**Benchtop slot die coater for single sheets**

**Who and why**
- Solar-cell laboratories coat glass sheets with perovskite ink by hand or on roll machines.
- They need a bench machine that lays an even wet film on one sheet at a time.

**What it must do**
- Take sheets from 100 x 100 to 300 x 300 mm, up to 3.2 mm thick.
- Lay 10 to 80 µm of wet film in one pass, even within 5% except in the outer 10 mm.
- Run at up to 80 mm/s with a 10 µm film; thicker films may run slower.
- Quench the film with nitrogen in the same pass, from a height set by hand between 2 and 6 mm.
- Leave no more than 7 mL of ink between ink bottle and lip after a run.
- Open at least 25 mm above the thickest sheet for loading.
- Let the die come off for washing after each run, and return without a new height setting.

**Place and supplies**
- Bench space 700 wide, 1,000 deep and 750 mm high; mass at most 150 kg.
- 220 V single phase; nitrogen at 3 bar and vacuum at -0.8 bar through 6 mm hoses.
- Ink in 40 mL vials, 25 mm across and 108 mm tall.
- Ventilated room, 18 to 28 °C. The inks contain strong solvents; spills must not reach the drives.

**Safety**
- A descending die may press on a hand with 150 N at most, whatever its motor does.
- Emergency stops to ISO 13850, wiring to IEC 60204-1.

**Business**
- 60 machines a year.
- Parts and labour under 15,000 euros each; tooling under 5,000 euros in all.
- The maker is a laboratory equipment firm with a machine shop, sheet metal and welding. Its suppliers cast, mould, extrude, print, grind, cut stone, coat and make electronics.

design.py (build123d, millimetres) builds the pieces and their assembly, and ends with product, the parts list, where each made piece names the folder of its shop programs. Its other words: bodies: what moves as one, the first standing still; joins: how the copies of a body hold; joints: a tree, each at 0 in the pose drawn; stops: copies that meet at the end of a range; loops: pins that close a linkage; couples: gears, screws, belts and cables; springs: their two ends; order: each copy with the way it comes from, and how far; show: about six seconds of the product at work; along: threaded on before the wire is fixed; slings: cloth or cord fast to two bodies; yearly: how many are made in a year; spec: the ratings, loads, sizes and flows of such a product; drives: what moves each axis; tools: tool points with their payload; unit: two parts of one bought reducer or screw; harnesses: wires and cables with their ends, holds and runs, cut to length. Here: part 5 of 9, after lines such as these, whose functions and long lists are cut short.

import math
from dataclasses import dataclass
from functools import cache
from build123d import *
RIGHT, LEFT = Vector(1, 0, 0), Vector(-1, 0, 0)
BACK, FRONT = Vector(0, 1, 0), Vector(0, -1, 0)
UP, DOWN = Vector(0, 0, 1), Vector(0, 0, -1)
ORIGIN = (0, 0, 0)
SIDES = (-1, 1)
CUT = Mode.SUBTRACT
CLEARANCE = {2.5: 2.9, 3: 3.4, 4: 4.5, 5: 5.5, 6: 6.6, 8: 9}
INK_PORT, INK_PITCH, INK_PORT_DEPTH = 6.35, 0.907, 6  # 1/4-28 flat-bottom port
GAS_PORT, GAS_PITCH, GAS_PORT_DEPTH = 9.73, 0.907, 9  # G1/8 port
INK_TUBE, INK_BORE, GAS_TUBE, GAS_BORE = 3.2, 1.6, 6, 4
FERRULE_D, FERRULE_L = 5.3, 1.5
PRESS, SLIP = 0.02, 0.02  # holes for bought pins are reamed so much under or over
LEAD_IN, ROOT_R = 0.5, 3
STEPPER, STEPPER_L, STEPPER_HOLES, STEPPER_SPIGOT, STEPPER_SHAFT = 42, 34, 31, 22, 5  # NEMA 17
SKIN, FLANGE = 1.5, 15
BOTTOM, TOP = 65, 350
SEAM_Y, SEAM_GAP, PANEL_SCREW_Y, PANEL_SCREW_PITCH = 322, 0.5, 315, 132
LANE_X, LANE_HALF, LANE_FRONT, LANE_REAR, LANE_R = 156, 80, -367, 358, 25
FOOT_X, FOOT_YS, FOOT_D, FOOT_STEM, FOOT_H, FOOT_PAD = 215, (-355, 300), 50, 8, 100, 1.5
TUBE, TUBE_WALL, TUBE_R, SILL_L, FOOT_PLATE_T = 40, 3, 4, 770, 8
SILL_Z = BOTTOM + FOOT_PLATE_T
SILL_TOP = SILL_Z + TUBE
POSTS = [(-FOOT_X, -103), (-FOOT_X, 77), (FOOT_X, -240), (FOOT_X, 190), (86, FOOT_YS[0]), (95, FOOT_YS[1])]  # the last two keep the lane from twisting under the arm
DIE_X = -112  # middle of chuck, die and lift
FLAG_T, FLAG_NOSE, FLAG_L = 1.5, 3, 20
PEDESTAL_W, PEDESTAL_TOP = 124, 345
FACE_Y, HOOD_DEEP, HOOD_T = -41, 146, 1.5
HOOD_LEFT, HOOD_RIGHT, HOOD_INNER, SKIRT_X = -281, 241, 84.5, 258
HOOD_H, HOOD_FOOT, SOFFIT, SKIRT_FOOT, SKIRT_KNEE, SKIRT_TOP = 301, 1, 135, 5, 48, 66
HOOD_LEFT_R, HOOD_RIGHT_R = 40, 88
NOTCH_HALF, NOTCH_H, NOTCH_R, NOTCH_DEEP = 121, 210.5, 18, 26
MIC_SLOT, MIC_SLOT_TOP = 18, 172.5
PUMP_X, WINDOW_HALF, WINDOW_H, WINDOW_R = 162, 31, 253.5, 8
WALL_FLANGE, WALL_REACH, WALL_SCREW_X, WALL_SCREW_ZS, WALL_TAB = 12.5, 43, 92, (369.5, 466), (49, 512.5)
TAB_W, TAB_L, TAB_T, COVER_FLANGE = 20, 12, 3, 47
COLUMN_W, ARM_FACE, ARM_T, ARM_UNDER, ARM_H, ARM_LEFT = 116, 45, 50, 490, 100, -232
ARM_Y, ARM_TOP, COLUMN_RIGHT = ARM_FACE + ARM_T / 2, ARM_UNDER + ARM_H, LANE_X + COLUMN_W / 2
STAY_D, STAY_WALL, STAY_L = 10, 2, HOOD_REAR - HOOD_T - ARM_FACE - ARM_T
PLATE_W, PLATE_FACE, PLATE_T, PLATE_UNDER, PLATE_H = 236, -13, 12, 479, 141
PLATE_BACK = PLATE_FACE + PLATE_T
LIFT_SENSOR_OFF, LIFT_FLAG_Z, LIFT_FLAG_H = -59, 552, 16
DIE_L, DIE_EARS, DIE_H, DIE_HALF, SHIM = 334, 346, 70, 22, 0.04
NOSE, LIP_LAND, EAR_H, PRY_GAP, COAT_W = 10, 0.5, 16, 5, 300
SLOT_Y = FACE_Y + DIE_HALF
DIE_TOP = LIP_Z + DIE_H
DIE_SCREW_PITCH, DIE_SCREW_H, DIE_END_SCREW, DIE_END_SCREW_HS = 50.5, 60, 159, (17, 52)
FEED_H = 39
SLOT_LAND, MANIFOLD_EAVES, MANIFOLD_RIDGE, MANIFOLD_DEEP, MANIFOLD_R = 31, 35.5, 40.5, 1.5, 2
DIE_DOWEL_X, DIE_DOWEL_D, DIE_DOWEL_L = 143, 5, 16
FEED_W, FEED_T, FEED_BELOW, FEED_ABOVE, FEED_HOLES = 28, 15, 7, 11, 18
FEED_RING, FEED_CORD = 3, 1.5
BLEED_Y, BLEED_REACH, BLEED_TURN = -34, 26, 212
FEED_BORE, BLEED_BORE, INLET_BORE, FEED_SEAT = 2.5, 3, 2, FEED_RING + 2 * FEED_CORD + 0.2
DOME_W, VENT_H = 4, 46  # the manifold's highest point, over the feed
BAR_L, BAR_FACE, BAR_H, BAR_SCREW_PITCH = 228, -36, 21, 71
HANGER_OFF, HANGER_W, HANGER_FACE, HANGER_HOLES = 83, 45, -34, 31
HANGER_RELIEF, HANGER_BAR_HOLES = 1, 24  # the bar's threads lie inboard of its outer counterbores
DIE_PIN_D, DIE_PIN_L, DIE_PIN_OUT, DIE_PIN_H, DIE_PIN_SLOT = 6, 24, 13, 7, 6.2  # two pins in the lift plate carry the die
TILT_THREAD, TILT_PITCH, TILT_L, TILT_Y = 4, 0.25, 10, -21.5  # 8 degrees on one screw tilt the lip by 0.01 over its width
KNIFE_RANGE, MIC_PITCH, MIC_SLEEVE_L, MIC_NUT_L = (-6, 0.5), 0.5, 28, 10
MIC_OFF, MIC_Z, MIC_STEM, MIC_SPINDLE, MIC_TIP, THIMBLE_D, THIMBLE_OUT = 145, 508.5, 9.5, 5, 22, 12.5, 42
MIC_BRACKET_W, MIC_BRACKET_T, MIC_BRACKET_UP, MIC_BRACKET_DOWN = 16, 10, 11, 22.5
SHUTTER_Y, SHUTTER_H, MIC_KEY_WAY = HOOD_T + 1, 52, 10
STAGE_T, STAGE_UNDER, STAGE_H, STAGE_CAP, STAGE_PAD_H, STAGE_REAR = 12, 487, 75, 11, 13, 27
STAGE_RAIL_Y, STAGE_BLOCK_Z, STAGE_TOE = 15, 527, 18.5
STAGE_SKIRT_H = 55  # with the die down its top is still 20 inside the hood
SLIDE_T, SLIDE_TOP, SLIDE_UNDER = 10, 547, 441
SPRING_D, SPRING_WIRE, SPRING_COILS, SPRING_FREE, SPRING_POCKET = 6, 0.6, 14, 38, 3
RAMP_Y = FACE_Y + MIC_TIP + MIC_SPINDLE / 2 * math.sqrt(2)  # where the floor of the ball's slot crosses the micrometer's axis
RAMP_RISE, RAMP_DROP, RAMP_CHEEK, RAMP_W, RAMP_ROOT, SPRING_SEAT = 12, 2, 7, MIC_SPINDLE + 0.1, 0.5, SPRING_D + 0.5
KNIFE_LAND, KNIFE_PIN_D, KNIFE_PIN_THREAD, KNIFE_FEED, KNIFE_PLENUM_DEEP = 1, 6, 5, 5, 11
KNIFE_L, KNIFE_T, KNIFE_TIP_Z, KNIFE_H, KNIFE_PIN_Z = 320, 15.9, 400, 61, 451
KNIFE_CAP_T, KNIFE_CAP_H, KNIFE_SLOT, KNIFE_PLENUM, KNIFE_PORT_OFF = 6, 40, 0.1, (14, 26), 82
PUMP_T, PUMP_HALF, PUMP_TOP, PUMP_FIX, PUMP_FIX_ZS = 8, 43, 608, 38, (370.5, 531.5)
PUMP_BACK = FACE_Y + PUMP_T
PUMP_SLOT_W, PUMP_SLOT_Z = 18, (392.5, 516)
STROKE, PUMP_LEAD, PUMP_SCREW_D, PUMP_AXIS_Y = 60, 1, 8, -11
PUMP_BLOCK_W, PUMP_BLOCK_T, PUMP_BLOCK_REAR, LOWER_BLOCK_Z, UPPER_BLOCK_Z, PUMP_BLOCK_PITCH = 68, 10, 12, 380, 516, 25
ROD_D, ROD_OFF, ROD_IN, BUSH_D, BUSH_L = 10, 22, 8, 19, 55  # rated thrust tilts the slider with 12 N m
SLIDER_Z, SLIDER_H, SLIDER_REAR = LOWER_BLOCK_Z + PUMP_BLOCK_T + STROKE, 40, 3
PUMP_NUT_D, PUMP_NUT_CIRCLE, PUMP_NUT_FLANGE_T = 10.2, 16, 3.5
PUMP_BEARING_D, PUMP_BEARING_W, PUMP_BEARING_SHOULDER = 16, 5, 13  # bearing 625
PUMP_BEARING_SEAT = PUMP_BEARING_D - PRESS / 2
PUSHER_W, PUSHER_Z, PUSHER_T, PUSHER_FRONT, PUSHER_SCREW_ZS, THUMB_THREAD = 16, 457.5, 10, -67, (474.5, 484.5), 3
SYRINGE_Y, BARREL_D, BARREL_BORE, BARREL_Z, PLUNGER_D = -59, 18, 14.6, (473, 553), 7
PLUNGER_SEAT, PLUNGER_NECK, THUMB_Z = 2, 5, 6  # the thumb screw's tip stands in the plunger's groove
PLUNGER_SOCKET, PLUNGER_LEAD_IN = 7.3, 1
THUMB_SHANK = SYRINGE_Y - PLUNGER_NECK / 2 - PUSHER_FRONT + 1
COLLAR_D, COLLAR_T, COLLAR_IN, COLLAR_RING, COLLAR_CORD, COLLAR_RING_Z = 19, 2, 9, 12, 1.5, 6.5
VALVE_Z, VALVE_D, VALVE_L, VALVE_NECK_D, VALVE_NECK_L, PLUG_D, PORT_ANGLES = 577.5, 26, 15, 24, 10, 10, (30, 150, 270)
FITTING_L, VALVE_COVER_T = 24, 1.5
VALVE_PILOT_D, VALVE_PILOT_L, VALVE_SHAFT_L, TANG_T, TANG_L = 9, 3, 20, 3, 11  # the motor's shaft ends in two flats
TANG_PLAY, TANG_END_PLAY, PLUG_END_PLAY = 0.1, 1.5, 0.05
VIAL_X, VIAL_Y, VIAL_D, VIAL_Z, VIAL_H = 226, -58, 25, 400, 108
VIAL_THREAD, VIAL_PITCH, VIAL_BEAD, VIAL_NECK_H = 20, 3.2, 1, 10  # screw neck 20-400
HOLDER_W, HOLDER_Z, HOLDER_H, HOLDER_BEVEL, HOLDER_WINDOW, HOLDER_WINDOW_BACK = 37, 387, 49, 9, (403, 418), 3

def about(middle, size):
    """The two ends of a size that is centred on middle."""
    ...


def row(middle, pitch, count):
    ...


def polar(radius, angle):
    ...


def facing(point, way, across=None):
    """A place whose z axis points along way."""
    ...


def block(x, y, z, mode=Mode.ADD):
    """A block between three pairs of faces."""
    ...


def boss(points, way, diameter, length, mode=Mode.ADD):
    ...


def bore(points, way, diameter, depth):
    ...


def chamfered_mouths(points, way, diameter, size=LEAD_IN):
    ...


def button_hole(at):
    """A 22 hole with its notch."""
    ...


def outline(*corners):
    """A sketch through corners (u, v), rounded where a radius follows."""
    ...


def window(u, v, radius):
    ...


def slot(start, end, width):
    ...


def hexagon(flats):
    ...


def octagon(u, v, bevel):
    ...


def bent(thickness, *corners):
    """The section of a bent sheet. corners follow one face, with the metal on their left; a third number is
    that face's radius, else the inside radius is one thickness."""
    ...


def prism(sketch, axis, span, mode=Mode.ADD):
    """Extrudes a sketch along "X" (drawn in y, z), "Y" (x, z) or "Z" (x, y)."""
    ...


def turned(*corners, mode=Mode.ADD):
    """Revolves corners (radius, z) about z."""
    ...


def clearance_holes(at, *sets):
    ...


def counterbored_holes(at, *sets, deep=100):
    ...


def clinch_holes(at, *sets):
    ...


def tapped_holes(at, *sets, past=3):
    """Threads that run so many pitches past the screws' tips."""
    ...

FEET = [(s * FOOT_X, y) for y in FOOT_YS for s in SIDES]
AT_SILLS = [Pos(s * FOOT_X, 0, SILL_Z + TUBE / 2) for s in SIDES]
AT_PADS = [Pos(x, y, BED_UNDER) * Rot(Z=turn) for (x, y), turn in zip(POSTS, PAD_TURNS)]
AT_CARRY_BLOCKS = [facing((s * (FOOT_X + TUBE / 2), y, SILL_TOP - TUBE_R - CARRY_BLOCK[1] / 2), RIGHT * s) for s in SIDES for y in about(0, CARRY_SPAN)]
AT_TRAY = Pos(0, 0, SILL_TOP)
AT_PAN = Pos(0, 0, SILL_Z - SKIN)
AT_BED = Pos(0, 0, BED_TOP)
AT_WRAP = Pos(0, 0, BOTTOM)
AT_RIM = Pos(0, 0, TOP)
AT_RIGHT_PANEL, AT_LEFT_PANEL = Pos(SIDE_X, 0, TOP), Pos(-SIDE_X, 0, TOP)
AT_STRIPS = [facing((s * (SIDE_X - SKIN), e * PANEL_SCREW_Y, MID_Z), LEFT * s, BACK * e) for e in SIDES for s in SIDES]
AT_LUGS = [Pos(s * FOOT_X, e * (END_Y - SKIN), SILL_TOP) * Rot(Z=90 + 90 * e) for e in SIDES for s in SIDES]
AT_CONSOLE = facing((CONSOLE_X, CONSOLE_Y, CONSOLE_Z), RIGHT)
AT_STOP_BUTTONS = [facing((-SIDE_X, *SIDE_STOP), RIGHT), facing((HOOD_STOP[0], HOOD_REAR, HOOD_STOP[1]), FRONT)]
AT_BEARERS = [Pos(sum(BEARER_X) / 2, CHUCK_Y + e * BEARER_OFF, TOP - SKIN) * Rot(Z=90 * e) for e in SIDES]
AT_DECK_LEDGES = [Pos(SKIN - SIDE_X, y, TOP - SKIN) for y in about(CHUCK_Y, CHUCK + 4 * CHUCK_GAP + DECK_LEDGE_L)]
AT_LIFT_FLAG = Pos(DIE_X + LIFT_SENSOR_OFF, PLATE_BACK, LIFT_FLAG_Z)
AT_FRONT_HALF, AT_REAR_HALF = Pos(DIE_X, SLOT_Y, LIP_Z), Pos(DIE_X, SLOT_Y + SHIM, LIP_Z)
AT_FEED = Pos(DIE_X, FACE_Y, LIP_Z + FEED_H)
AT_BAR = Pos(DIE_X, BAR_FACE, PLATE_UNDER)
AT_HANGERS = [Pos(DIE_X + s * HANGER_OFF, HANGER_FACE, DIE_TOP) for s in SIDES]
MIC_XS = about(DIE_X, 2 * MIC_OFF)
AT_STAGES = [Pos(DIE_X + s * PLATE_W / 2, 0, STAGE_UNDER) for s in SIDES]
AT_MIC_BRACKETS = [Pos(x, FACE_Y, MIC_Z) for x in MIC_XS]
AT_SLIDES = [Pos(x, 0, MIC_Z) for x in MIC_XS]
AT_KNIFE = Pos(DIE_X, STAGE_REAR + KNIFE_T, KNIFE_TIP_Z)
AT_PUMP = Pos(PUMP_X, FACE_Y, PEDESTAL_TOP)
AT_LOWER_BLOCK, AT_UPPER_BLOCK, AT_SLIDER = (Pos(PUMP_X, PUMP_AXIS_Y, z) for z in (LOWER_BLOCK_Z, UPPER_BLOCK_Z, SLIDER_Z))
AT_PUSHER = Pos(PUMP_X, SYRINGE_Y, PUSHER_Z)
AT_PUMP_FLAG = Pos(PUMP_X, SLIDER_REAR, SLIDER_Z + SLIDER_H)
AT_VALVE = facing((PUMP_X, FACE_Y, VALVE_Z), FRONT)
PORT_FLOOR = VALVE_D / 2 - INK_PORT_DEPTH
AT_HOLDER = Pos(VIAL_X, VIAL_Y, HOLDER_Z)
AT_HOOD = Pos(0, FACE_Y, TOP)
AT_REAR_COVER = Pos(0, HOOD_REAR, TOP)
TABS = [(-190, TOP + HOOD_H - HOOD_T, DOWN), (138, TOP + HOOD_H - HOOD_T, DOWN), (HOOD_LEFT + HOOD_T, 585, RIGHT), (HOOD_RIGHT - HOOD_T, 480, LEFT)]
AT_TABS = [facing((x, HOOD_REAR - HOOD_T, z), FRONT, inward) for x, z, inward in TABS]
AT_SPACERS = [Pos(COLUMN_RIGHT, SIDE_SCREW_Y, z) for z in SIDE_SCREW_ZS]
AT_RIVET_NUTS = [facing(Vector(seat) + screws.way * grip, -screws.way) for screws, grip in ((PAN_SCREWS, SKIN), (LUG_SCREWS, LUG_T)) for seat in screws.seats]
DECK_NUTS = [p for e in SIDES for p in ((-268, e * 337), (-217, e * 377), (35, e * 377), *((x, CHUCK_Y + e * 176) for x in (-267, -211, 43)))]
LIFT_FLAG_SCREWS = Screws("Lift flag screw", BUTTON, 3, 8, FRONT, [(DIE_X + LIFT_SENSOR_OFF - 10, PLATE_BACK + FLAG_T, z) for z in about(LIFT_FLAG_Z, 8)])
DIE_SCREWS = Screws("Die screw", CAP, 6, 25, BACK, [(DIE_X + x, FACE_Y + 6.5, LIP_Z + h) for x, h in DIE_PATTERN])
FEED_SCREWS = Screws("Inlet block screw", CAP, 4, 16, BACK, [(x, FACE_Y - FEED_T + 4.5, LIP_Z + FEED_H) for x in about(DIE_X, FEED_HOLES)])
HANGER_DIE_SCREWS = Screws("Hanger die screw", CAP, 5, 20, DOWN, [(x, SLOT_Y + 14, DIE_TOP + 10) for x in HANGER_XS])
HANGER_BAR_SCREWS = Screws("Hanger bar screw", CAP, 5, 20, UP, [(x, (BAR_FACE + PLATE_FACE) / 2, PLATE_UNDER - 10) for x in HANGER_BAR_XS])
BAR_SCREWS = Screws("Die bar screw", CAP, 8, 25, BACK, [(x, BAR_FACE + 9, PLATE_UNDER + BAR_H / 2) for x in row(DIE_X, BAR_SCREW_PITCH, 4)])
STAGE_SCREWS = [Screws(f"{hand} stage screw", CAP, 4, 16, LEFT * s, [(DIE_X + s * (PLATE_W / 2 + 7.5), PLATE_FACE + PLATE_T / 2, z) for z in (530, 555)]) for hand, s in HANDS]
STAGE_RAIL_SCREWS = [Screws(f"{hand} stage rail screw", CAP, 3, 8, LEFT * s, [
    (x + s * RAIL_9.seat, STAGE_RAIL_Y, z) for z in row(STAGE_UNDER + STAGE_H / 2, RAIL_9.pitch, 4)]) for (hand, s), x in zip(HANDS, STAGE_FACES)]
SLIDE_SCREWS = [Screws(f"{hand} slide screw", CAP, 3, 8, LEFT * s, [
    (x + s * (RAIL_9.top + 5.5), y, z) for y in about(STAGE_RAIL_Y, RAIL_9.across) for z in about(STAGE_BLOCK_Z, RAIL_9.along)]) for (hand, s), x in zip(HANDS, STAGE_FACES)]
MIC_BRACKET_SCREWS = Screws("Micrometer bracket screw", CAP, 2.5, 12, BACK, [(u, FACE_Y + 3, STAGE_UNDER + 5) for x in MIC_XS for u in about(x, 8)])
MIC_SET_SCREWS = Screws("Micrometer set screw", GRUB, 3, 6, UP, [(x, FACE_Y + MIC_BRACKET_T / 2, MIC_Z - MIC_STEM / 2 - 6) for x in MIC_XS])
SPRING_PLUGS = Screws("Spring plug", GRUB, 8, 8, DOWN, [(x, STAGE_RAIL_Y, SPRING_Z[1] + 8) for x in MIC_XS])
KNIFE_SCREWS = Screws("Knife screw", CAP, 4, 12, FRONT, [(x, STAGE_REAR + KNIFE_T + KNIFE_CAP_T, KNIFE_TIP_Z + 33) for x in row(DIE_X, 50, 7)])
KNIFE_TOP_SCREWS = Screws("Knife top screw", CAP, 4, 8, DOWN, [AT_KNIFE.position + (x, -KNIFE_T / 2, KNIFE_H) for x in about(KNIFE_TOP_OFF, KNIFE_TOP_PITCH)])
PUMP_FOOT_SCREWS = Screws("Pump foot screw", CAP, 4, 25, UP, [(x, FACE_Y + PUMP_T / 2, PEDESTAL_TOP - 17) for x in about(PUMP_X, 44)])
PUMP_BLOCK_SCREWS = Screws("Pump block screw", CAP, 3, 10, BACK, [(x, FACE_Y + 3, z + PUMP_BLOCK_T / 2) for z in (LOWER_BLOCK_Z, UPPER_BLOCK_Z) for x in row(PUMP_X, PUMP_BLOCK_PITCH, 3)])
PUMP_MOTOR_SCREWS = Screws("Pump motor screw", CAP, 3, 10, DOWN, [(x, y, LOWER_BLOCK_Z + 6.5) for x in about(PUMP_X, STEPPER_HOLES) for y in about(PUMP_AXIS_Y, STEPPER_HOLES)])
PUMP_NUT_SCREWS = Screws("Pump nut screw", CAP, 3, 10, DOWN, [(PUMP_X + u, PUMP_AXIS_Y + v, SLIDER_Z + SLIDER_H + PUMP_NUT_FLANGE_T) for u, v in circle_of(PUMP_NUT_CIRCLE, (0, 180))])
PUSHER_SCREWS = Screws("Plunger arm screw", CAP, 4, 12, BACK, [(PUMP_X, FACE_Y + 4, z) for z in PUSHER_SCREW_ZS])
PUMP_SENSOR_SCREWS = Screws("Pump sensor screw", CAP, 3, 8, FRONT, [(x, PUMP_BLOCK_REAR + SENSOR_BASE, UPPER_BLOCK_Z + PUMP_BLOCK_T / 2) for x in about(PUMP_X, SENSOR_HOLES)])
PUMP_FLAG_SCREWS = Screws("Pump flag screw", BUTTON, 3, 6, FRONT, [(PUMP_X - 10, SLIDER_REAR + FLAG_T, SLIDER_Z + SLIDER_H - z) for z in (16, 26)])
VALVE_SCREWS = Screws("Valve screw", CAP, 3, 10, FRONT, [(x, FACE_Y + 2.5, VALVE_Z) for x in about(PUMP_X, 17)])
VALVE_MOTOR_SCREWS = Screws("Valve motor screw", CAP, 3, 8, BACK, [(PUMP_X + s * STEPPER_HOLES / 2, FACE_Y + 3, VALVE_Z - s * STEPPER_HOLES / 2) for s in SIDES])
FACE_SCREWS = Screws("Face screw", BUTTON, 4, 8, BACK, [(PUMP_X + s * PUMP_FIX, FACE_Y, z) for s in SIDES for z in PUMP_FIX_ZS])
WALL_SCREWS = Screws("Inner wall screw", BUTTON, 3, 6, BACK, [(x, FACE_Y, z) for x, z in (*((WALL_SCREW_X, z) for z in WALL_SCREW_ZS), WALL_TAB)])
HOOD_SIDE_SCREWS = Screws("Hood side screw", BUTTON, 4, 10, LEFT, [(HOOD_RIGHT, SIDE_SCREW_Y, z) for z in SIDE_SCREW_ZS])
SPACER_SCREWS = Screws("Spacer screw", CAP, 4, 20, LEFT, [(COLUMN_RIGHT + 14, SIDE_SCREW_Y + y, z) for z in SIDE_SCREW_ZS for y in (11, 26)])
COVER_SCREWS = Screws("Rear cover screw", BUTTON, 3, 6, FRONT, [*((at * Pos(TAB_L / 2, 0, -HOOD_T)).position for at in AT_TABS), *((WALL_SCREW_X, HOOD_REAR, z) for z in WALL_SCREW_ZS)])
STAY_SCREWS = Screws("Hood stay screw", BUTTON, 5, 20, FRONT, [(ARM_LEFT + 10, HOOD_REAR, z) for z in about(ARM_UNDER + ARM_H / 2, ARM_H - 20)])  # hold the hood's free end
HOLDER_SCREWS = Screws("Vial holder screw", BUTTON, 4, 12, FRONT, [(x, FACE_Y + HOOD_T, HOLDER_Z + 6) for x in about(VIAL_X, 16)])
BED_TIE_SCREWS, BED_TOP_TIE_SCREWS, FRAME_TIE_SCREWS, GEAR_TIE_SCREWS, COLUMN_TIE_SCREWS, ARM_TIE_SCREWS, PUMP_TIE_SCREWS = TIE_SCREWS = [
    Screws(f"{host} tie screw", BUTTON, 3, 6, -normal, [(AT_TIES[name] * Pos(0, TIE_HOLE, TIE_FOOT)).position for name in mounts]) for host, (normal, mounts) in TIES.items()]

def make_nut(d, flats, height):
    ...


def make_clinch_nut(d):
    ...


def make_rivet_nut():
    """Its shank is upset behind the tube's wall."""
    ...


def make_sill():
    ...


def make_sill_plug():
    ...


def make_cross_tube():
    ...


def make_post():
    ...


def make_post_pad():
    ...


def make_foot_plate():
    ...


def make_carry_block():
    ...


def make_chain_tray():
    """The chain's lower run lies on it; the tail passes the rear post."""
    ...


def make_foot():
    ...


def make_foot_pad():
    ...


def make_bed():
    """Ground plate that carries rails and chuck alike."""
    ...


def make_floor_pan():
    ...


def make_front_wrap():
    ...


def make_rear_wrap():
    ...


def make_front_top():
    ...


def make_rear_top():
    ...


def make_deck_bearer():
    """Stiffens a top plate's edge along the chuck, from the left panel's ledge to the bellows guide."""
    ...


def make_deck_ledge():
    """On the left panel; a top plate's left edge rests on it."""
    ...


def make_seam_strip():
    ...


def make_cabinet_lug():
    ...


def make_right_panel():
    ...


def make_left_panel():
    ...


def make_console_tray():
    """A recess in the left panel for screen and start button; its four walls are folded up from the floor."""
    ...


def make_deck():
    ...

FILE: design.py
# ================================================================ die
def die_half(side, fit):
    """The blank of a half, with its lapped face on y = 0; side is -1 for the front half and 1 for the rear."""
    prism(outline((0, 0), (side * LIP_LAND, 0), (side * (LIP_LAND + NOSE), NOSE), (side * DIE_HALF, NOSE), (side * DIE_HALF, DIE_H), (0, DIE_H)), "X", about(0, DIE_L))
    block(about(0, DIE_EARS), (side * PRY_GAP, side * DIE_HALF), (DIE_H - EAR_H, DIE_H))  # ears to prise the halves apart
    bore([(s * DIE_DOWEL_X, 0, DIE_SCREW_H) for s in SIDES], BACK * side, DIE_DOWEL_D + fit, DIE_DOWEL_L / 2 + 3)


def make_die_front():
    """The manifold's floor is level, so the slot is equally long, and passes as much ink, everywhere; its roof leads air to a dome, where the bleed begins."""
    with BuildPart() as half:
        die_half(-1, SLIP)
        end = [(COAT_W / 2, z, MANIFOLD_R) for z in (SLOT_LAND, MANIFOLD_EAVES)]
        prism(outline(*end, (0, MANIFOLD_RIDGE, MANIFOLD_R), *((-c[0], *c[1:]) for c in end[::-1])), "Y", (-MANIFOLD_DEEP, 0), CUT)
        prism(slot((0, FEED_H), (0, VENT_H), DOME_W), "Y", (-MANIFOLD_DEEP, 0), CUT)
        bore([(0, 0, FEED_H)], FRONT, FEED_BORE, DIE_HALF)  # feed
        bore([(0, 0, VENT_H)], FRONT, FEED_BORE, SLOT_Y - BLEED_Y)  # from the dome to the bleed
        bore([(0, BLEED_Y - SLOT_Y, DIE_H)], DOWN, BLEED_BORE, DIE_H - VENT_H + 2)  # bleed
        bore([(0, BLEED_Y - SLOT_Y, DIE_H)], DOWN, INK_PORT, INK_PORT_DEPTH)  # 1/4-28 flat bottom
        counterbored_holes(AT_FRONT_HALF, DIE_SCREWS)
        tapped_holes(AT_FRONT_HALF, FEED_SCREWS)
    return half.part


def make_die_rear():
    with BuildPart() as half:
        die_half(1, -PRESS)
        tapped_holes(AT_REAR_HALF, DIE_SCREWS, HANGER_DIE_SCREWS)
    return half.part


def make_shim(wide=COAT_W):
    """Seals top and ends; its thickness is the slot, and its opening the coated width. The shims for narrower sheets also fill the slot
    beside their opening, up to the manifold's floor."""
    beside = [(x, SLOT_LAND) for x in (COAT_W / 2, wide / 2)] if wide < COAT_W else []
    side = [(COAT_W / 2, MANIFOLD_EAVES), *beside, (wide / 2, 0), (DIE_L / 2, 0), (DIE_L / 2, DIE_H)]
    with BuildPart() as shim:
        prism(outline((0, MANIFOLD_RIDGE), *side, *((-u, v) for u, v in side[::-1])), "Y", (0, SHIM))
        bore([(s * DIE_DOWEL_X, 0, DIE_SCREW_H) for s in SIDES], BACK, DIE_DOWEL_D + 0.1, SHIM)
        clearance_holes(AT_FRONT_HALF, DIE_SCREWS)
    return shim.part


def make_inlet_block():
    with BuildPart() as inlet:
        prism(window(about(0, FEED_W), (-FEED_BELOW, FEED_ABOVE), 1), "Y", (-FEED_T, 0))
        bore([(0, -FEED_T / 2, FEED_ABOVE)], DOWN, INK_PORT, INK_PORT_DEPTH)  # 1/4-28 flat bottom
        bore([(0, -FEED_T / 2, FEED_ABOVE)], DOWN, INK_BORE, FEED_ABOVE)
        bore([ORIGIN], FRONT, INLET_BORE, FEED_T / 2 + 1.5)
        bore([ORIGIN], FRONT, FEED_SEAT, 0.8 * FEED_CORD)
        counterbored_holes(AT_FEED, FEED_SCREWS)
    return inlet.part


BLEED_ARM_H, BLEED_NIPPLE_H = 6.5, 20


def make_bleed_elbow():
    """Swivel elbow on the die's highest passage."""
    with BuildPart() as elbow:
        boss([ORIGIN], DOWN, FERRULE_D, INK_PORT_DEPTH)
        boss([ORIGIN], DOWN, INK_PORT, INK_PORT_DEPTH - FERRULE_L)
        turned((0, 0), (6.5, 0), (6.5, 12.5, 1), (0, 12.5))
        boss([(0, 0, BLEED_ARM_H)], RIGHT, 9, BLEED_REACH)
        boss([(BLEED_REACH, 0, 1)], UP, 10, BLEED_NIPPLE_H - 1)
        bore([(0, 0, -INK_PORT_DEPTH)], UP, 2, INK_PORT_DEPTH + BLEED_ARM_H + 1)
        bore([(0, 0, BLEED_ARM_H)], RIGHT, INK_BORE, BLEED_REACH)
        bore([(BLEED_REACH, 0, BLEED_ARM_H - 1)], UP, 2, BLEED_NIPPLE_H)
    return elbow.part


def make_bleed_cap():
    with BuildPart() as cap:
        turned((1, 0), (4, 0), (4, 10), (4.6, 12), (4.6, 24), (4, 26), (4.4, 35, 1), (0, 35), (0, 8), (1, 8))
    return cap.part


def make_die_bar():
    """Hangs on the lift plate's two pins by two fine screws, which set the lip parallel to the sheet; the four bolts then clamp it."""
    with BuildPart() as bar:
        prism(octagon(about(0, BAR_L), (0, BAR_H), 1), "Y", (0, PLATE_FACE - BAR_FACE))
        for x in about(0, 2 * HANGER_OFF):
            prism(slot(*((x, z) for z in about(DIE_PIN_H, 2 * HANGER_RELIEF)), DIE_PIN_SLOT), "Y", (PLATE_FACE - BAR_FACE - DIE_PIN_OUT - 1, PLATE_FACE - BAR_FACE), CUT)
            bore([(x, TILT_Y - BAR_FACE, DIE_PIN_H)], UP, TILT_THREAD, BAR_H)
        counterbored_holes(AT_BAR, BAR_SCREWS)
        tapped_holes(AT_BAR, HANGER_BAR_SCREWS)
    return bar.part


@cache
def make_die_hanger():
    """Behind the bar its top stays clear of the lift plate, so that the die can be tilted."""
    with BuildPart() as hanger:
        prism(octagon(about(0, HANGER_W), (0, SLOT_Y + DIE_HALF - HANGER_FACE), 1), "Z", (0, PLATE_UNDER - DIE_TOP))
        block(about(0, HANGER_W), (PLATE_FACE - HANGER_RELIEF - HANGER_FACE, HANGER_W), about(PLATE_UNDER - DIE_TOP, 2 * HANGER_RELIEF), CUT)
        counterbored_holes(AT_HANGERS[0], HANGER_DIE_SCREWS, HANGER_BAR_SCREWS)
    return hanger.part


# ================================================================ gas knife and its stages
def make_right_stage():
    """Cheek on the lift plate's edge, with a cap for the spring and a toe for the micrometer's bracket. Its skirt fills the hood's
    mouth between notch and bracket at every height of the lift, so no ledge rises past the hood's edge."""
    mic, toe = MIC_OFF - PLATE_W / 2, FACE_Y + MIC_BRACKET_T
    out, inner = mic + MIC_BRACKET_W / 2, NOTCH_HALF + HOOD_T + 1.5 - PLATE_W / 2
    with BuildPart() as stage:
        block((0, STAGE_T), (PLATE_FACE, STAGE_REAR), (0, STAGE_H))
        block((0, out), (PLATE_FACE, STAGE_REAR), (STAGE_H, STAGE_H + STAGE_CAP))
        block((inner, out), (toe, toe + 8), (0, STAGE_PAD_H))
        block((inner, STAGE_TOE), (FACE_Y + SHUTTER_Y, PLATE_BACK), (0, STAGE_SKIRT_H))
        counterbored_holes(AT_STAGES[1], STAGE_SCREWS[1])
        tapped_holes(AT_STAGES[1], STAGE_RAIL_SCREWS[1], MIC_BRACKET_SCREWS, SPRING_PLUGS)
    return stage.part


def make_left_stage():
    with BuildPart() as stage:
        mirror(make_right_stage(), Plane.YZ)
    return stage.part


@cache
def make_micrometer_bracket():
    """Its tongue closes the hood's slot from behind at every height of the lift."""
    half = MIC_BRACKET_W / 2
    with BuildPart() as bracket:
        block((-half, half), (0, MIC_BRACKET_T), (-MIC_BRACKET_DOWN, MIC_BRACKET_UP - half))
        boss([(0, 0, MIC_BRACKET_UP - half)], BACK, MIC_BRACKET_W, MIC_BRACKET_T)
        block((-half, half), (SHUTTER_Y, MIC_BRACKET_T), (0, SHUTTER_H))
        bore([ORIGIN], BACK, MIC_STEM, MIC_BRACKET_T)
        bore([(0, MIC_BRACKET_T / 2, 0)], DOWN, MIC_SET_SCREWS.d, MIC_BRACKET_DOWN)
        bore([(0, MIC_BRACKET_T / 2, -MIC_BRACKET_DOWN)], UP, CLEARANCE[MIC_SET_SCREWS.d], MIC_KEY_WAY)
        counterbored_holes(AT_MIC_BRACKETS[0], MIC_BRACKET_SCREWS)
    return bracket.part


@cache
def make_micrometer_sleeve():
    inside = MIC_SPINDLE / 2
    with BuildPart() as sleeve:
        turned((inside, -MIC_SLEEVE_L), (5, -MIC_SLEEVE_L), (5, 0), (MIC_STEM / 2, 0), (MIC_STEM / 2, MIC_BRACKET_T), (inside, MIC_BRACKET_T))
    return sleeve.part


@cache
def make_micrometer_thimble():
    """Thimble and ball-ended spindle; MIC_TIP is the ball's centre."""
    r, grip, mouth, floor = THIMBLE_D / 2, (4 - THIMBLE_OUT, -19), -2, -MIC_SLEEVE_L - 2
    with BuildPart() as thimble:
        turned((0, -THIMBLE_OUT), (4, -THIMBLE_OUT, 1), (4, grip[0]), (r + 0.3, grip[0]), (r + 0.3, grip[1]), (r - 0.3, grip[1]), (r - 0.3, mouth - 5), (5.3, mouth),
               (5.05, mouth), (5.05, floor), (MIC_SPINDLE / 2, floor), (MIC_SPINDLE / 2, MIC_TIP + MIC_SPINDLE / 2, MIC_SPINDLE / 2 - 0.01), (0, MIC_TIP + MIC_SPINDLE / 2))
        with Locations((0, 0, sum(grip) / 2)), PolarLocations(r + 0.4, 30, 6):
            Box(0.5, 0.5, grip[1] - grip[0], rotation=(0, 0, 45), mode=CUT)  # knurl
        with Locations((0, 0, mouth - 5)), PolarLocations(r, 25, 7.2):
            Box(1, 0.2, 4, mode=CUT)  # ticks
    return thimble.part


def make_right_slide():
    """The micrometer's ball runs in a greased 45 degree slot; the leg carries one end of the knife."""
    top, under, front, leg, nose = SLIDE_TOP - MIC_Z, SLIDE_UNDER - MIC_Z, 2 * STAGE_RAIL_Y - STAGE_REAR, 9, RAMP_Y - RAMP_RISE
    with BuildPart() as slide:
        prism(outline((leg, under), (STAGE_REAR, under), (STAGE_REAR, top), (front, top), (front, RAMP_RISE + 3, 4), (nose, RAMP_RISE + 3),
                      (nose, RAMP_RISE - RAMP_CHEEK), (RAMP_Y + RAMP_DROP - RAMP_CHEEK, -RAMP_DROP), (leg, -RAMP_DROP, 4)), "X", about(0, SLIDE_T))
        prism(outline((nose, RAMP_RISE), (nose, -RAMP_DROP), (RAMP_Y + RAMP_DROP, -RAMP_DROP)), "X", about(0, RAMP_W), CUT)
        fillet([edge for edge in slide.edges(Select.LAST).filter_by(Axis(ORIGIN, FRONT + UP)) if math.isclose(edge.center().Y + edge.center().Z, RAMP_Y, abs_tol=0.01)], RAMP_ROOT)
        bore([(0, STAGE_RAIL_Y, top)], DOWN, SPRING_SEAT, SPRING_POCKET)
        bore([(0, STAGE_REAR, KNIFE_PIN_Z - MIC_Z)], FRONT, KNIFE_PIN_THREAD, STAGE_REAR - leg)
        counterbored_holes(AT_SLIDES[1], SLIDE_SCREWS[1])
    return slide.part


def make_left_slide():
    with BuildPart() as slide:
        mirror(make_right_slide(), Plane.YZ)
    return slide.part


def make_knife_body():
    pin, port = KNIFE_PIN_Z - KNIFE_TIP_Z, (KNIFE_PORT_OFF, -KNIFE_T / 2, KNIFE_H)
    with BuildPart() as body:
        prism(outline((0, 0), (0, KNIFE_H), (-KNIFE_T, KNIFE_H), (-KNIFE_T, KNIFE_T - KNIFE_LAND), (-KNIFE_LAND, 0)), "X", about(0, KNIFE_L))
        prism(window(about(0, COAT_W + 4), KNIFE_PLENUM, 5), "Y", (-KNIFE_PLENUM_DEEP, 0), CUT)
        block(about(0, COAT_W + 4), (-KNIFE_SLOT, 0), (0, sum(KNIFE_PLENUM) / 2), CUT)
        bore([port], DOWN, GAS_PORT, GAS_PORT_DEPTH + 2)  # G1/8 port
        bore([port], DOWN, KNIFE_FEED, KNIFE_H - sum(KNIFE_PLENUM) / 2)
        bore([(-MIC_OFF, 0, pin)], FRONT, KNIFE_PIN_D, KNIFE_T)
        prism(slot((MIC_OFF - 1, pin), (MIC_OFF + 1, pin), KNIFE_PIN_D), "Y", (-KNIFE_T, 0), CUT)
        tapped_holes(AT_KNIFE, KNIFE_SCREWS, KNIFE_TOP_SCREWS)
    return body.part


def make_knife_cap():
    with BuildPart() as cap:
        prism(outline((0, 0), (KNIFE_LAND, 0), (KNIFE_CAP_T, KNIFE_CAP_T - KNIFE_LAND), (KNIFE_CAP_T, KNIFE_CAP_H), (0, KNIFE_CAP_H)), "X", about(0, KNIFE_L))
        clearance_holes(AT_KNIFE, KNIFE_SCREWS)
    return cap.part


@cache
def make_shoulder_screw():  # ISO 7379 6 x 16
    with BuildPart() as screw:
        turned((0, -9.5), (2.5, -9.5), (2.5, 0), (2.98, 0), (2.98, 16), (5, 16), (5, 20.5), (0, 20.5))
        prism(hexagon(3), "Z", (18, 20.5), CUT)
    return screw.part


# ================================================================ syringe pump
def pump_window(half, top):
    return outline((-half, 0), (half, 0), (half, top, WINDOW_R), (-half, top, WINDOW_R))

def make_pump_plate():
    """Its raised field lies flush in the hood's window."""
    valve = (0, PUMP_T, VALVE_Z - PEDESTAL_TOP)
    with BuildPart() as plate:
        prism(pump_window(PUMP_HALF, PUMP_TOP - PEDESTAL_TOP), "Y", (HOOD_T, PUMP_T))
        prism(pump_window(WINDOW_HALF - 0.4, TOP + WINDOW_H - 0.4 - PEDESTAL_TOP), "Y", (0, HOOD_T))
        prism(window(about(0, PUMP_SLOT_W), [z - PEDESTAL_TOP for z in PUMP_SLOT_Z], 3), "Y", (0, PUMP_T), CUT)
        bore([valve], FRONT, STEPPER_SPIGOT, 2.2)  # NEMA 17 mount
        bore([valve], FRONT, VALVE_PILOT_D, PUMP_T)  # centres the valve; reamed in line with the motor's seat
        counterbored_holes(AT_PUMP, PUMP_BLOCK_SCREWS, VALVE_SCREWS, VALVE_MOTOR_SCREWS)
        tapped_holes(AT_PUMP, FACE_SCREWS, PUMP_FOOT_SCREWS, PUMP_TIE_SCREWS)
    return plate.part


def pump_block(at):
    block(about(0, PUMP_BLOCK_W), (PUMP_BACK - PUMP_AXIS_Y, PUMP_BLOCK_REAR - PUMP_AXIS_Y), (0, PUMP_BLOCK_T))
    tapped_holes(at, PUMP_BLOCK_SCREWS)


def make_lower_pump_block():  # NEMA 17 mount
    with BuildPart() as lower:
        pump_block(AT_LOWER_BLOCK)
        Hole(STEPPER_SPIGOT / 2)
        chamfered_mouths([ORIGIN], UP, STEPPER_SPIGOT)
        bore([(s * ROD_OFF, 0, PUMP_BLOCK_T) for s in SIDES], DOWN, ROD_D + SLIP, ROD_IN)
        counterbored_holes(AT_LOWER_BLOCK, PUMP_MOTOR_SCREWS)
    return lower.part


def make_upper_pump_block():
    with BuildPart() as upper:
        pump_block(AT_UPPER_BLOCK)
        Hole(PUMP_BEARING_SHOULDER / 2)
        bore([ORIGIN], UP, PUMP_BEARING_SEAT, PUMP_BEARING_W)  # housing seat 625
        chamfered_mouths([ORIGIN], UP, PUMP_BEARING_SEAT)
        bore([(s * ROD_OFF, 0, 0) for s in SIDES], UP, ROD_D, ROD_IN)
        tapped_holes(AT_UPPER_BLOCK, PUMP_SENSOR_SCREWS)
    return upper.part


def make_pump_screw():
    shoulder = UPPER_BLOCK_Z - LOWER_BLOCK_Z
    with BuildPart() as screw:
        turned((0, -20), (PUMP_SCREW_D / 2, -20), (PUMP_SCREW_D / 2, shoulder), (2.5, shoulder), (2.5, shoulder + 7), (0, shoulder + 7))
    return screw.part


def make_pump_slider():
    with BuildPart() as slider:
        block(about(0, PUMP_BLOCK_W), (PUMP_BACK + 1 - PUMP_AXIS_Y, SLIDER_REAR - PUMP_AXIS_Y), (0, SLIDER_H))
        Hole(PUMP_NUT_D / 2)
        bore([(s * ROD_OFF, 0, SLIDER_H) for s in SIDES], DOWN, BUSH_D, SLIDER_H)
        tapped_holes(AT_SLIDER, PUMP_NUT_SCREWS, PUSHER_SCREWS, PUMP_FLAG_SCREWS)
    return slider.part


def make_plunger_arm():
    front, face, back, top = PUSHER_FRONT - SYRINGE_Y, FACE_Y - 1 - SYRINGE_Y, PUMP_BACK + 1 - SYRINGE_Y, SLIDER_Z + SLIDER_H - PUSHER_Z
    with BuildPart() as arm:
        block(about(0, PUSHER_W), (face, back), (0, top))
        prism(outline((-6, front, 3), (6, front, 3), (6, face), (-6, face)), "Z", (0, PUSHER_T))
        bore([(0, 0, PLUNGER_SEAT)], UP, PLUNGER_SOCKET, PUSHER_T)
        chamfered_mouths([(0, 0, PUSHER_T)], DOWN, PLUNGER_SOCKET, PLUNGER_LEAD_IN)
        bore([(0, 0, THUMB_Z)], FRONT, THUMB_THREAD, -front)
        counterbored_holes(AT_PUSHER, PUSHER_SCREWS, deep=5)
    return arm.part


def make_thumb_screw():
    r, shank = THUMB_THREAD / 2, THUMB_SHANK
    with BuildPart() as screw:
        turned((0, 0), (r, 0), (r, shank), (4.2, shank), (4.2, shank + 9, 0.8), (0, shank + 9))
        bore([(*polar(4.3, a), shank) for a in range(10, 360, 20)], UP, 0.7, 8)  # knurl
    return screw.part


def sensor_flag(reach, span):
    """A foot on y = 0, and a blade that stands out from it."""
    prism(bent(FLAG_T, (-15, 0), (FLAG_T / 2, 0), (FLAG_T / 2, reach)), "Z", span)


def make_lift_flag():
    with BuildPart() as flag:
        sensor_flag(ARM_FACE - 8 - PLATE_BACK, about(0, LIFT_FLAG_H))
        clearance_holes(AT_LIFT_FLAG, LIFT_FLAG_SCREWS)
    return flag.part


def make_pump_flag():
    reach = PUMP_BLOCK_REAR - SLIDER_REAR + 16
    with BuildPart() as flag:
        sensor_flag(reach, (-31, -11))
        block(about(0, FLAG_T), (reach - 8, reach), (-11, UPPER_BLOCK_Z + 6 - SLIDER_Z - SLIDER_H))
        clearance_holes(AT_PUMP_FLAG, PUMP_FLAG_SCREWS)
    return flag.part


PORT_PLANE = FACE_Y - SYRINGE_Y
PORT_WAYS = [Vector(*polar(1, a), 0) for a in PORT_ANGLES]
PLUG_SPAN = (2, PORT_PLANE + 4)


def make_valve_neck():
    """Its pilot centres the valve on the motor; its floor keeps the plug in the body."""
    with BuildPart() as neck:
        boss([ORIGIN], UP, VALVE_NECK_D, VALVE_NECK_L)
        boss([ORIGIN], DOWN, VALVE_PILOT_D - SLIP, VALVE_PILOT_L)
        chamfer(neck.edges().sort_by(Axis.Z).first, LEAD_IN)
        bore([(0, 0, PLUG_SPAN[0])], UP, PLUG_D + 0.04, VALVE_NECK_L)
        bore([(0, 0, -VALVE_PILOT_L)], UP, STEPPER_SHAFT + 1, VALVE_NECK_L)
        tapped_holes(AT_VALVE, VALVE_SCREWS)
    return neck.part


def make_valve_body():
    with BuildPart() as body:
        boss([(0, 0, VALVE_NECK_L)], UP, VALVE_D, VALVE_L - VALVE_COVER_T)
        bore([ORIGIN], UP, PLUG_D + 0.04, PLUG_SPAN[1] + PLUG_END_PLAY)
        for way in PORT_WAYS:
            bore([way * PORT_FLOOR + UP * PORT_PLANE], way, INK_PORT, INK_PORT_DEPTH)  # 1/4-28 flat bottom
            bore([UP * PORT_PLANE], way, INK_BORE, PORT_FLOOR)
    return body.part


def make_valve_cover():
    front = VALVE_NECK_L + VALVE_L
    with BuildPart() as cover:
        turned((0, front - VALVE_COVER_T), (VALVE_D / 2, front - VALVE_COVER_T), (VALVE_D / 2, front, 0.8), (0, front))
    return cover.part


def make_valve_plug():
    """Its bent passage joins the syringe to the die or, a third of a turn on, to the vial. The shaft's tang floats in its socket and
    only turns it; each port is reached from one side, so the drive allows for the backlash."""
    socket, cheek = (PLUG_SPAN[0], VALVE_SHAFT_L - PUMP_T + TANG_END_PLAY), TANG_T / 2 + TANG_PLAY
    with BuildPart() as plug:
        boss([(0, 0, PLUG_SPAN[0])], UP, PLUG_D, PLUG_SPAN[1] - PLUG_SPAN[0])
        with BuildSketch(Plane.XY.offset(socket[0])):
            Circle(STEPPER_SHAFT / 2 + TANG_PLAY)
            Rectangle(PLUG_D, 2 * cheek, mode=Mode.INTERSECT)
        extrude(amount=socket[1] - socket[0], mode=CUT)
        for way in PORT_WAYS[1:]:
            bore([UP * PORT_PLANE], way, INK_BORE, PLUG_D)
        bore([(0, 0, PORT_PLANE - 1)], UP, 2, 2)
    return plug.part


@cache
def make_tube_nut():
    """Flangeless 1/4-28 nut with its ferrule."""
    with BuildPart() as nut:
        turned((INK_TUBE / 2, 0), (FERRULE_D / 2, 0), (FERRULE_D / 2, FERRULE_L), (INK_PORT / 2, FERRULE_L), (INK_PORT / 2, 12),
               (4.4, 14), (4.4, FITTING_L, 0.6), (INK_TUBE / 2, FITTING_L))
        bore([(*polar(4.55, a), 14.5) for a in range(10, 360, 20)], UP, 0.8, 8.5)  # knurl
    return nut.part


BARREL_L = BARREL_Z[1] - BARREL_Z[0]
NOSE_TOP = VALVE_Z - PORT_FLOOR - BARREL_Z[1]


def make_syringe_cap():
    with BuildPart() as cap:
        turned((INK_BORE / 2, 0), (9.5, 0), (9.5, 7.5, 0.6), (2.6, 7.5), (2.6, 10.5), (INK_PORT / 2, 10.5), (INK_PORT / 2, NOSE_TOP), (INK_BORE / 2, NOSE_TOP))
        bore([(*polar(9.6, a), 0) for a in range(6, 360, 12)], UP, 0.9, 6.5)  # knurl
    return cap.part


def make_syringe_collar():
    """Guides the plunger's rod; its O-ring holds it in the barrel's mouth."""
    rod, plug, groove = PLUNGER_D / 2 + 0.1, BARREL_BORE / 2 - 0.02, about(COLLAR_RING_Z, 1.3 * COLLAR_CORD)
    with BuildPart() as collar:
        turned((rod, -COLLAR_T), (COLLAR_D / 2, -COLLAR_T, 0.6), (COLLAR_D / 2, 0), (plug, 0), (plug, groove[0]), (COLLAR_RING / 2, groove[0]), (COLLAR_RING / 2, groove[1]),
               (plug, groove[1]), (plug, COLLAR_IN, 0.6), (rod, COLLAR_IN))
    return collar.part


PISTON_L = 10


def make_plunger_rod():
    groove = about(PUSHER_Z + THUMB_Z - BARREL_Z[1], THUMB_THREAD + 0.2)
    with BuildPart() as rod:
        boss([(0, 0, -PISTON_L)], DOWN, PLUNGER_D - 0.04, BARREL_Z[1] - PISTON_L - PUSHER_Z - PLUNGER_SEAT)
        turned(*((PLUNGER_NECK / 2, z) for z in groove), *((PLUNGER_D, z) for z in groove[::-1]), mode=CUT)
    return rod.part


def make_plunger_tip():
    with BuildPart() as tip:
        boss([ORIGIN], DOWN, BARREL_BORE - 0.04, PISTON_L)
    return tip.part


def make_vial():
    r, neck, wall, shoulder = VIAL_D / 2, VIAL_THREAD / 2 - VIAL_BEAD, 1.2, VIAL_H - VIAL_NECK_H
    with BuildPart() as vial:
        turned((0, 0), (r, 0, 2.5), (r, shoulder - 3, 3), (neck, shoulder, 1), (neck, VIAL_H, 0.6), (neck - wall, VIAL_H),
               (neck - wall, shoulder - 0.5, 2), (r - wall, shoulder - 3.5, 2), (r - wall, 2, 1.5), (0, 2))
        with Locations(*[(0, 0, z) for z in about(VIAL_H - 4.5, VIAL_PITCH)]):
            Torus(neck - VIAL_BEAD / 10, VIAL_BEAD)  # the thread's turns as rings
    return vial.part


def make_vial_holder():
    half, back = HOLDER_W / 2, FACE_Y - VIAL_Y
    with BuildPart() as holder:
        prism(outline((-half, back), (-half, HOLDER_BEVEL - back), (HOLDER_BEVEL - half, -back), (half - HOLDER_BEVEL, -back), (half, HOLDER_BEVEL - back), (half, back)), "Z", (0, HOLDER_H))
        bore([(0, 0, VIAL_Z - HOLDER_Z)], UP, VIAL_D + 1, HOLDER_H)
        block((-half, half), (-back, HOLDER_WINDOW_BACK), [z - HOLDER_Z for z in HOLDER_WINDOW], CUT)  # shows the last of the ink
        tapped_holes(AT_HOLDER, HOLDER_SCREWS)
    return holder.part


def make_ink_tube(*corners):
    """PTFE tube that hangs in arcs inside these corners; the first, the floor of a port, is its origin."""
    points = [Vector(c) - corners[0] for c in corners]
    with BuildPart() as tube:
        with BuildLine() as path:
            here = points[0]
            for before, corner, after in zip(points, points[1:], points[2:]):
                room = [(p - corner).length - FITTING_L if p in (points[0], points[-1]) else (p - corner).length / 2 - 0.5 for p in (before, after)]
                enters, leaves = (corner + (p - corner).normalized() * min(room) for p in (before, after))
                Line(here, enters)
                TangentArc(enters, leaves, tangent=corner - before)
                here = leaves
            Line(here, points[-1])
        with BuildSketch(Plane(origin=ORIGIN, z_dir=points[1])):
            Circle(INK_TUBE / 2)
            Circle(INK_BORE / 2, mode=CUT)
        sweep(path=path.wire())
    return tube.part


# ================================================================ hood
HOOD_BACK_LINE = [(SKIRT_X, SKIRT_FOOT), (SKIRT_X, SKIRT_KNEE, 2 * HOOD_T), (HOOD_RIGHT, SKIRT_TOP, HOOD_T),
                  (HOOD_RIGHT, HOOD_H, HOOD_RIGHT_R), (HOOD_LEFT, HOOD_H, HOOD_LEFT_R), (HOOD_LEFT, SOFFIT)]
NOTCH_LINE = [(DIE_X - NOTCH_HALF, SOFFIT), (DIE_X - NOTCH_HALF, NOTCH_H, NOTCH_R), (DIE_X + NOTCH_HALF, NOTCH_H, NOTCH_R), (DIE_X + NOTCH_HALF, SOFFIT)]
HOOD_FOOT_LINE = [(HOOD_INNER, SOFFIT, HOOD_T), (HOOD_INNER, HOOD_FOOT), (LANE_X + LANE_HALF - 2, HOOD_FOOT), (LANE_X + LANE_HALF - 2, SKIRT_FOOT)]


def make_hood_face():
    through = (0, HOOD_T)
    with BuildPart() as face:
        prism(outline(*HOOD_BACK_LINE, *NOTCH_LINE, *HOOD_FOOT_LINE), "Y", through)
        prism(Pos(PUMP_X, 0) * pump_window(WINDOW_HALF, WINDOW_H), "Y", through, CUT)
        for x in MIC_XS:
            prism(slot((x, SOFFIT - MIC_SLOT), (x, MIC_SLOT_TOP - MIC_SLOT / 2), MIC_SLOT), "Y", through, CUT)
        clearance_holes(AT_HOOD, FACE_SCREWS, WALL_SCREWS, HOLDER_SCREWS)
    return face.part


def make_hood_band():
    with BuildPart() as band:
        prism(bent(HOOD_T, *HOOD_BACK_LINE), "Y", (HOOD_T, HOOD_DEEP - HOOD_T))
        clearance_holes(AT_HOOD, HOOD_SIDE_SCREWS)
    return band.part


def make_notch_liner():
    with BuildPart() as liner:
        prism(bent(HOOD_T, *NOTCH_LINE), "Y", (HOOD_T, NOTCH_DEEP))
    return liner.part


@cache
def make_hood_tab():
    with BuildPart() as tab:
        prism(outline((0, -TAB_W / 2), (TAB_L, -TAB_W / 2, 3), (TAB_L, TAB_W / 2, 3), (0, TAB_W / 2)), "Z", (0, TAB_T))
        tapped_holes(AT_TABS[0], COVER_SCREWS)
    return tab.part


def make_inner_wall():
    """Closes the column toward the chuck; its flanges take the screws of face and rear cover."""
    front, rear, flange = HOOD_T, HOOD_DEEP - HOOD_T, HOOD_INNER + WALL_FLANGE
    with BuildPart() as wall:
        prism(bent(HOOD_T, (WALL_REACH, SOFFIT), (HOOD_INNER, SOFFIT), (HOOD_INNER, HOOD_FOOT)), "Y", (front + 2 * HOOD_T, rear - 2 * HOOD_T))
        prism(bent(HOOD_T, (flange, rear), (HOOD_INNER, rear), (HOOD_INNER, front), (flange, front)), "Z", (HOOD_FOOT, SOFFIT - 8))
        prism(bent(HOOD_T, (front, WALL_TAB[1] + 6 - TOP), (front, SOFFIT), (front + 10, SOFFIT)), "X", (WALL_REACH, 2 * WALL_TAB[0] - WALL_REACH))
        clinch_holes(AT_HOOD, WALL_SCREWS, COVER_SCREWS)
    return wall.part


def make_rear_cover():
    flange = (HOOD_LEFT + 2 * HOOD_T, WALL_REACH - 2 * HOOD_T)
    with BuildPart() as cover:
        prism(outline(*HOOD_BACK_LINE, *HOOD_FOOT_LINE), "Y", (-HOOD_T, 0))
        block((HOOD_LEFT, WALL_REACH), (-HOOD_T, 0), (SOFFIT, SOFFIT + 3 * HOOD_T), CUT)  # bend relief
        prism(bent(HOOD_T, (-COVER_FLANGE, SOFFIT), (0, SOFFIT), (0, SOFFIT + 10)), "X", flange)
        button_hole(AT_REAR_COVER.inverse() * AT_STOP_BUTTONS[1])
        clearance_holes(AT_REAR_COVER, COVER_SCREWS, STAY_SCREWS)
    return cover.part


@cache
def make_hood_stay():
    with BuildPart() as stay:
        boss([ORIGIN], UP, STAY_D, STAY_L)
        Hole(STAY_D / 2 - STAY_WALL)
    return stay.part


@cache
def make_hood_spacer():
    with BuildPart() as spacer:
        block((0, HOOD_RIGHT - HOOD_T - COLUMN_RIGHT), (-6, 33), about(0, 16))
        counterbored_holes(AT_SPACERS[0], SPACER_SCREWS)
        tapped_holes(AT_SPACERS[0], HOOD_SIDE_SCREWS)
    return spacer.part


PANEL_NUTS = [at * Pos(0, v, SKIN) for at in AT_STRIPS for v in row(0, PANEL_SCREW_PITCH, 3)]
WALL_NUTS = [facing(Vector(seat) + screws.way * 2 * HOOD_T, screws.way) for screws, first in ((WALL_SCREWS, 0), (COVER_SCREWS, len(TABS))) for seat in screws.seats[first:]]

if __name__ == "__main__":
    assembly = Compound(children=[
        *[at * make_sill() for at in AT_SILLS],  # Sill
        *[at * facing(way * SILL_L / 2, way) * make_sill_plug() for way in (FRONT, BACK) for at in AT_SILLS],  # Sill plug
        *[Pos(0, y, SILL_Z + TUBE / 2) * make_cross_tube() for y in FOOT_YS],  # Cross tube
        *[Pos(x, y, SILL_TOP) * make_post() for x, y in POSTS],  # Post
        *[at * make_post_pad() for at in AT_PADS],  # Post pad
        *[at * make_carry_block() for at in AT_CARRY_BLOCKS],  # Carry block
        *[Pos(x, y, BOTTOM) * make_foot_plate() for x, y in FEET],  # Foot plate
        AT_TRAY * make_chain_tray(),  # Chain tray-1
        *[Pos(x, y, 0) * make_foot() for x, y in FEET],  # Foot
        *[Pos(x, y, 0) * make_foot_pad() for x, y in FEET],  # Foot pad
        *[facing((x, y, BOTTOM), DOWN) * make_nut(FOOT_STEM, 13, 6.8) for x, y in FEET],  # Foot nut
        *[at * make_rivet_nut() for at in AT_RIVET_NUTS],  # Rivet nut
        AT_BED * make_bed(),  # Bed-1

        AT_PAN * make_floor_pan(),  # Floor pan-1
        AT_WRAP * make_front_wrap(),  # Front wrap-1
        AT_WRAP * make_rear_wrap(),  # Rear wrap-1
        AT_RIM * make_front_top(),  # Front top-1
        AT_RIM * make_rear_top(),  # Rear top-1
        *[at * make_seam_strip() for at in AT_STRIPS],  # Seam strip
        *[at * make_cabinet_lug() for at in AT_LUGS],  # Cabinet lug
        *[at * make_clinch_nut(4) for at in PANEL_NUTS],  # Panel nut
        *[facing((x, y, TOP - SKIN), DOWN) * make_clinch_nut(4) for x, y in DECK_NUTS],  # Deck nut
        AT_RIGHT_PANEL * make_right_panel(),  # Right panel-1
        AT_LEFT_PANEL * make_left_panel(),  # Left panel-1
        AT_CONSOLE * make_console_tray(),  # Console tray-1
        *[at * make_deck_bearer() for at in AT_BEARERS],  # Deck bearer
        *[at * make_deck_ledge() for at in AT_DECK_LEDGES],  # Deck ledge
        AT_RIM * make_deck(),  # Deck-1
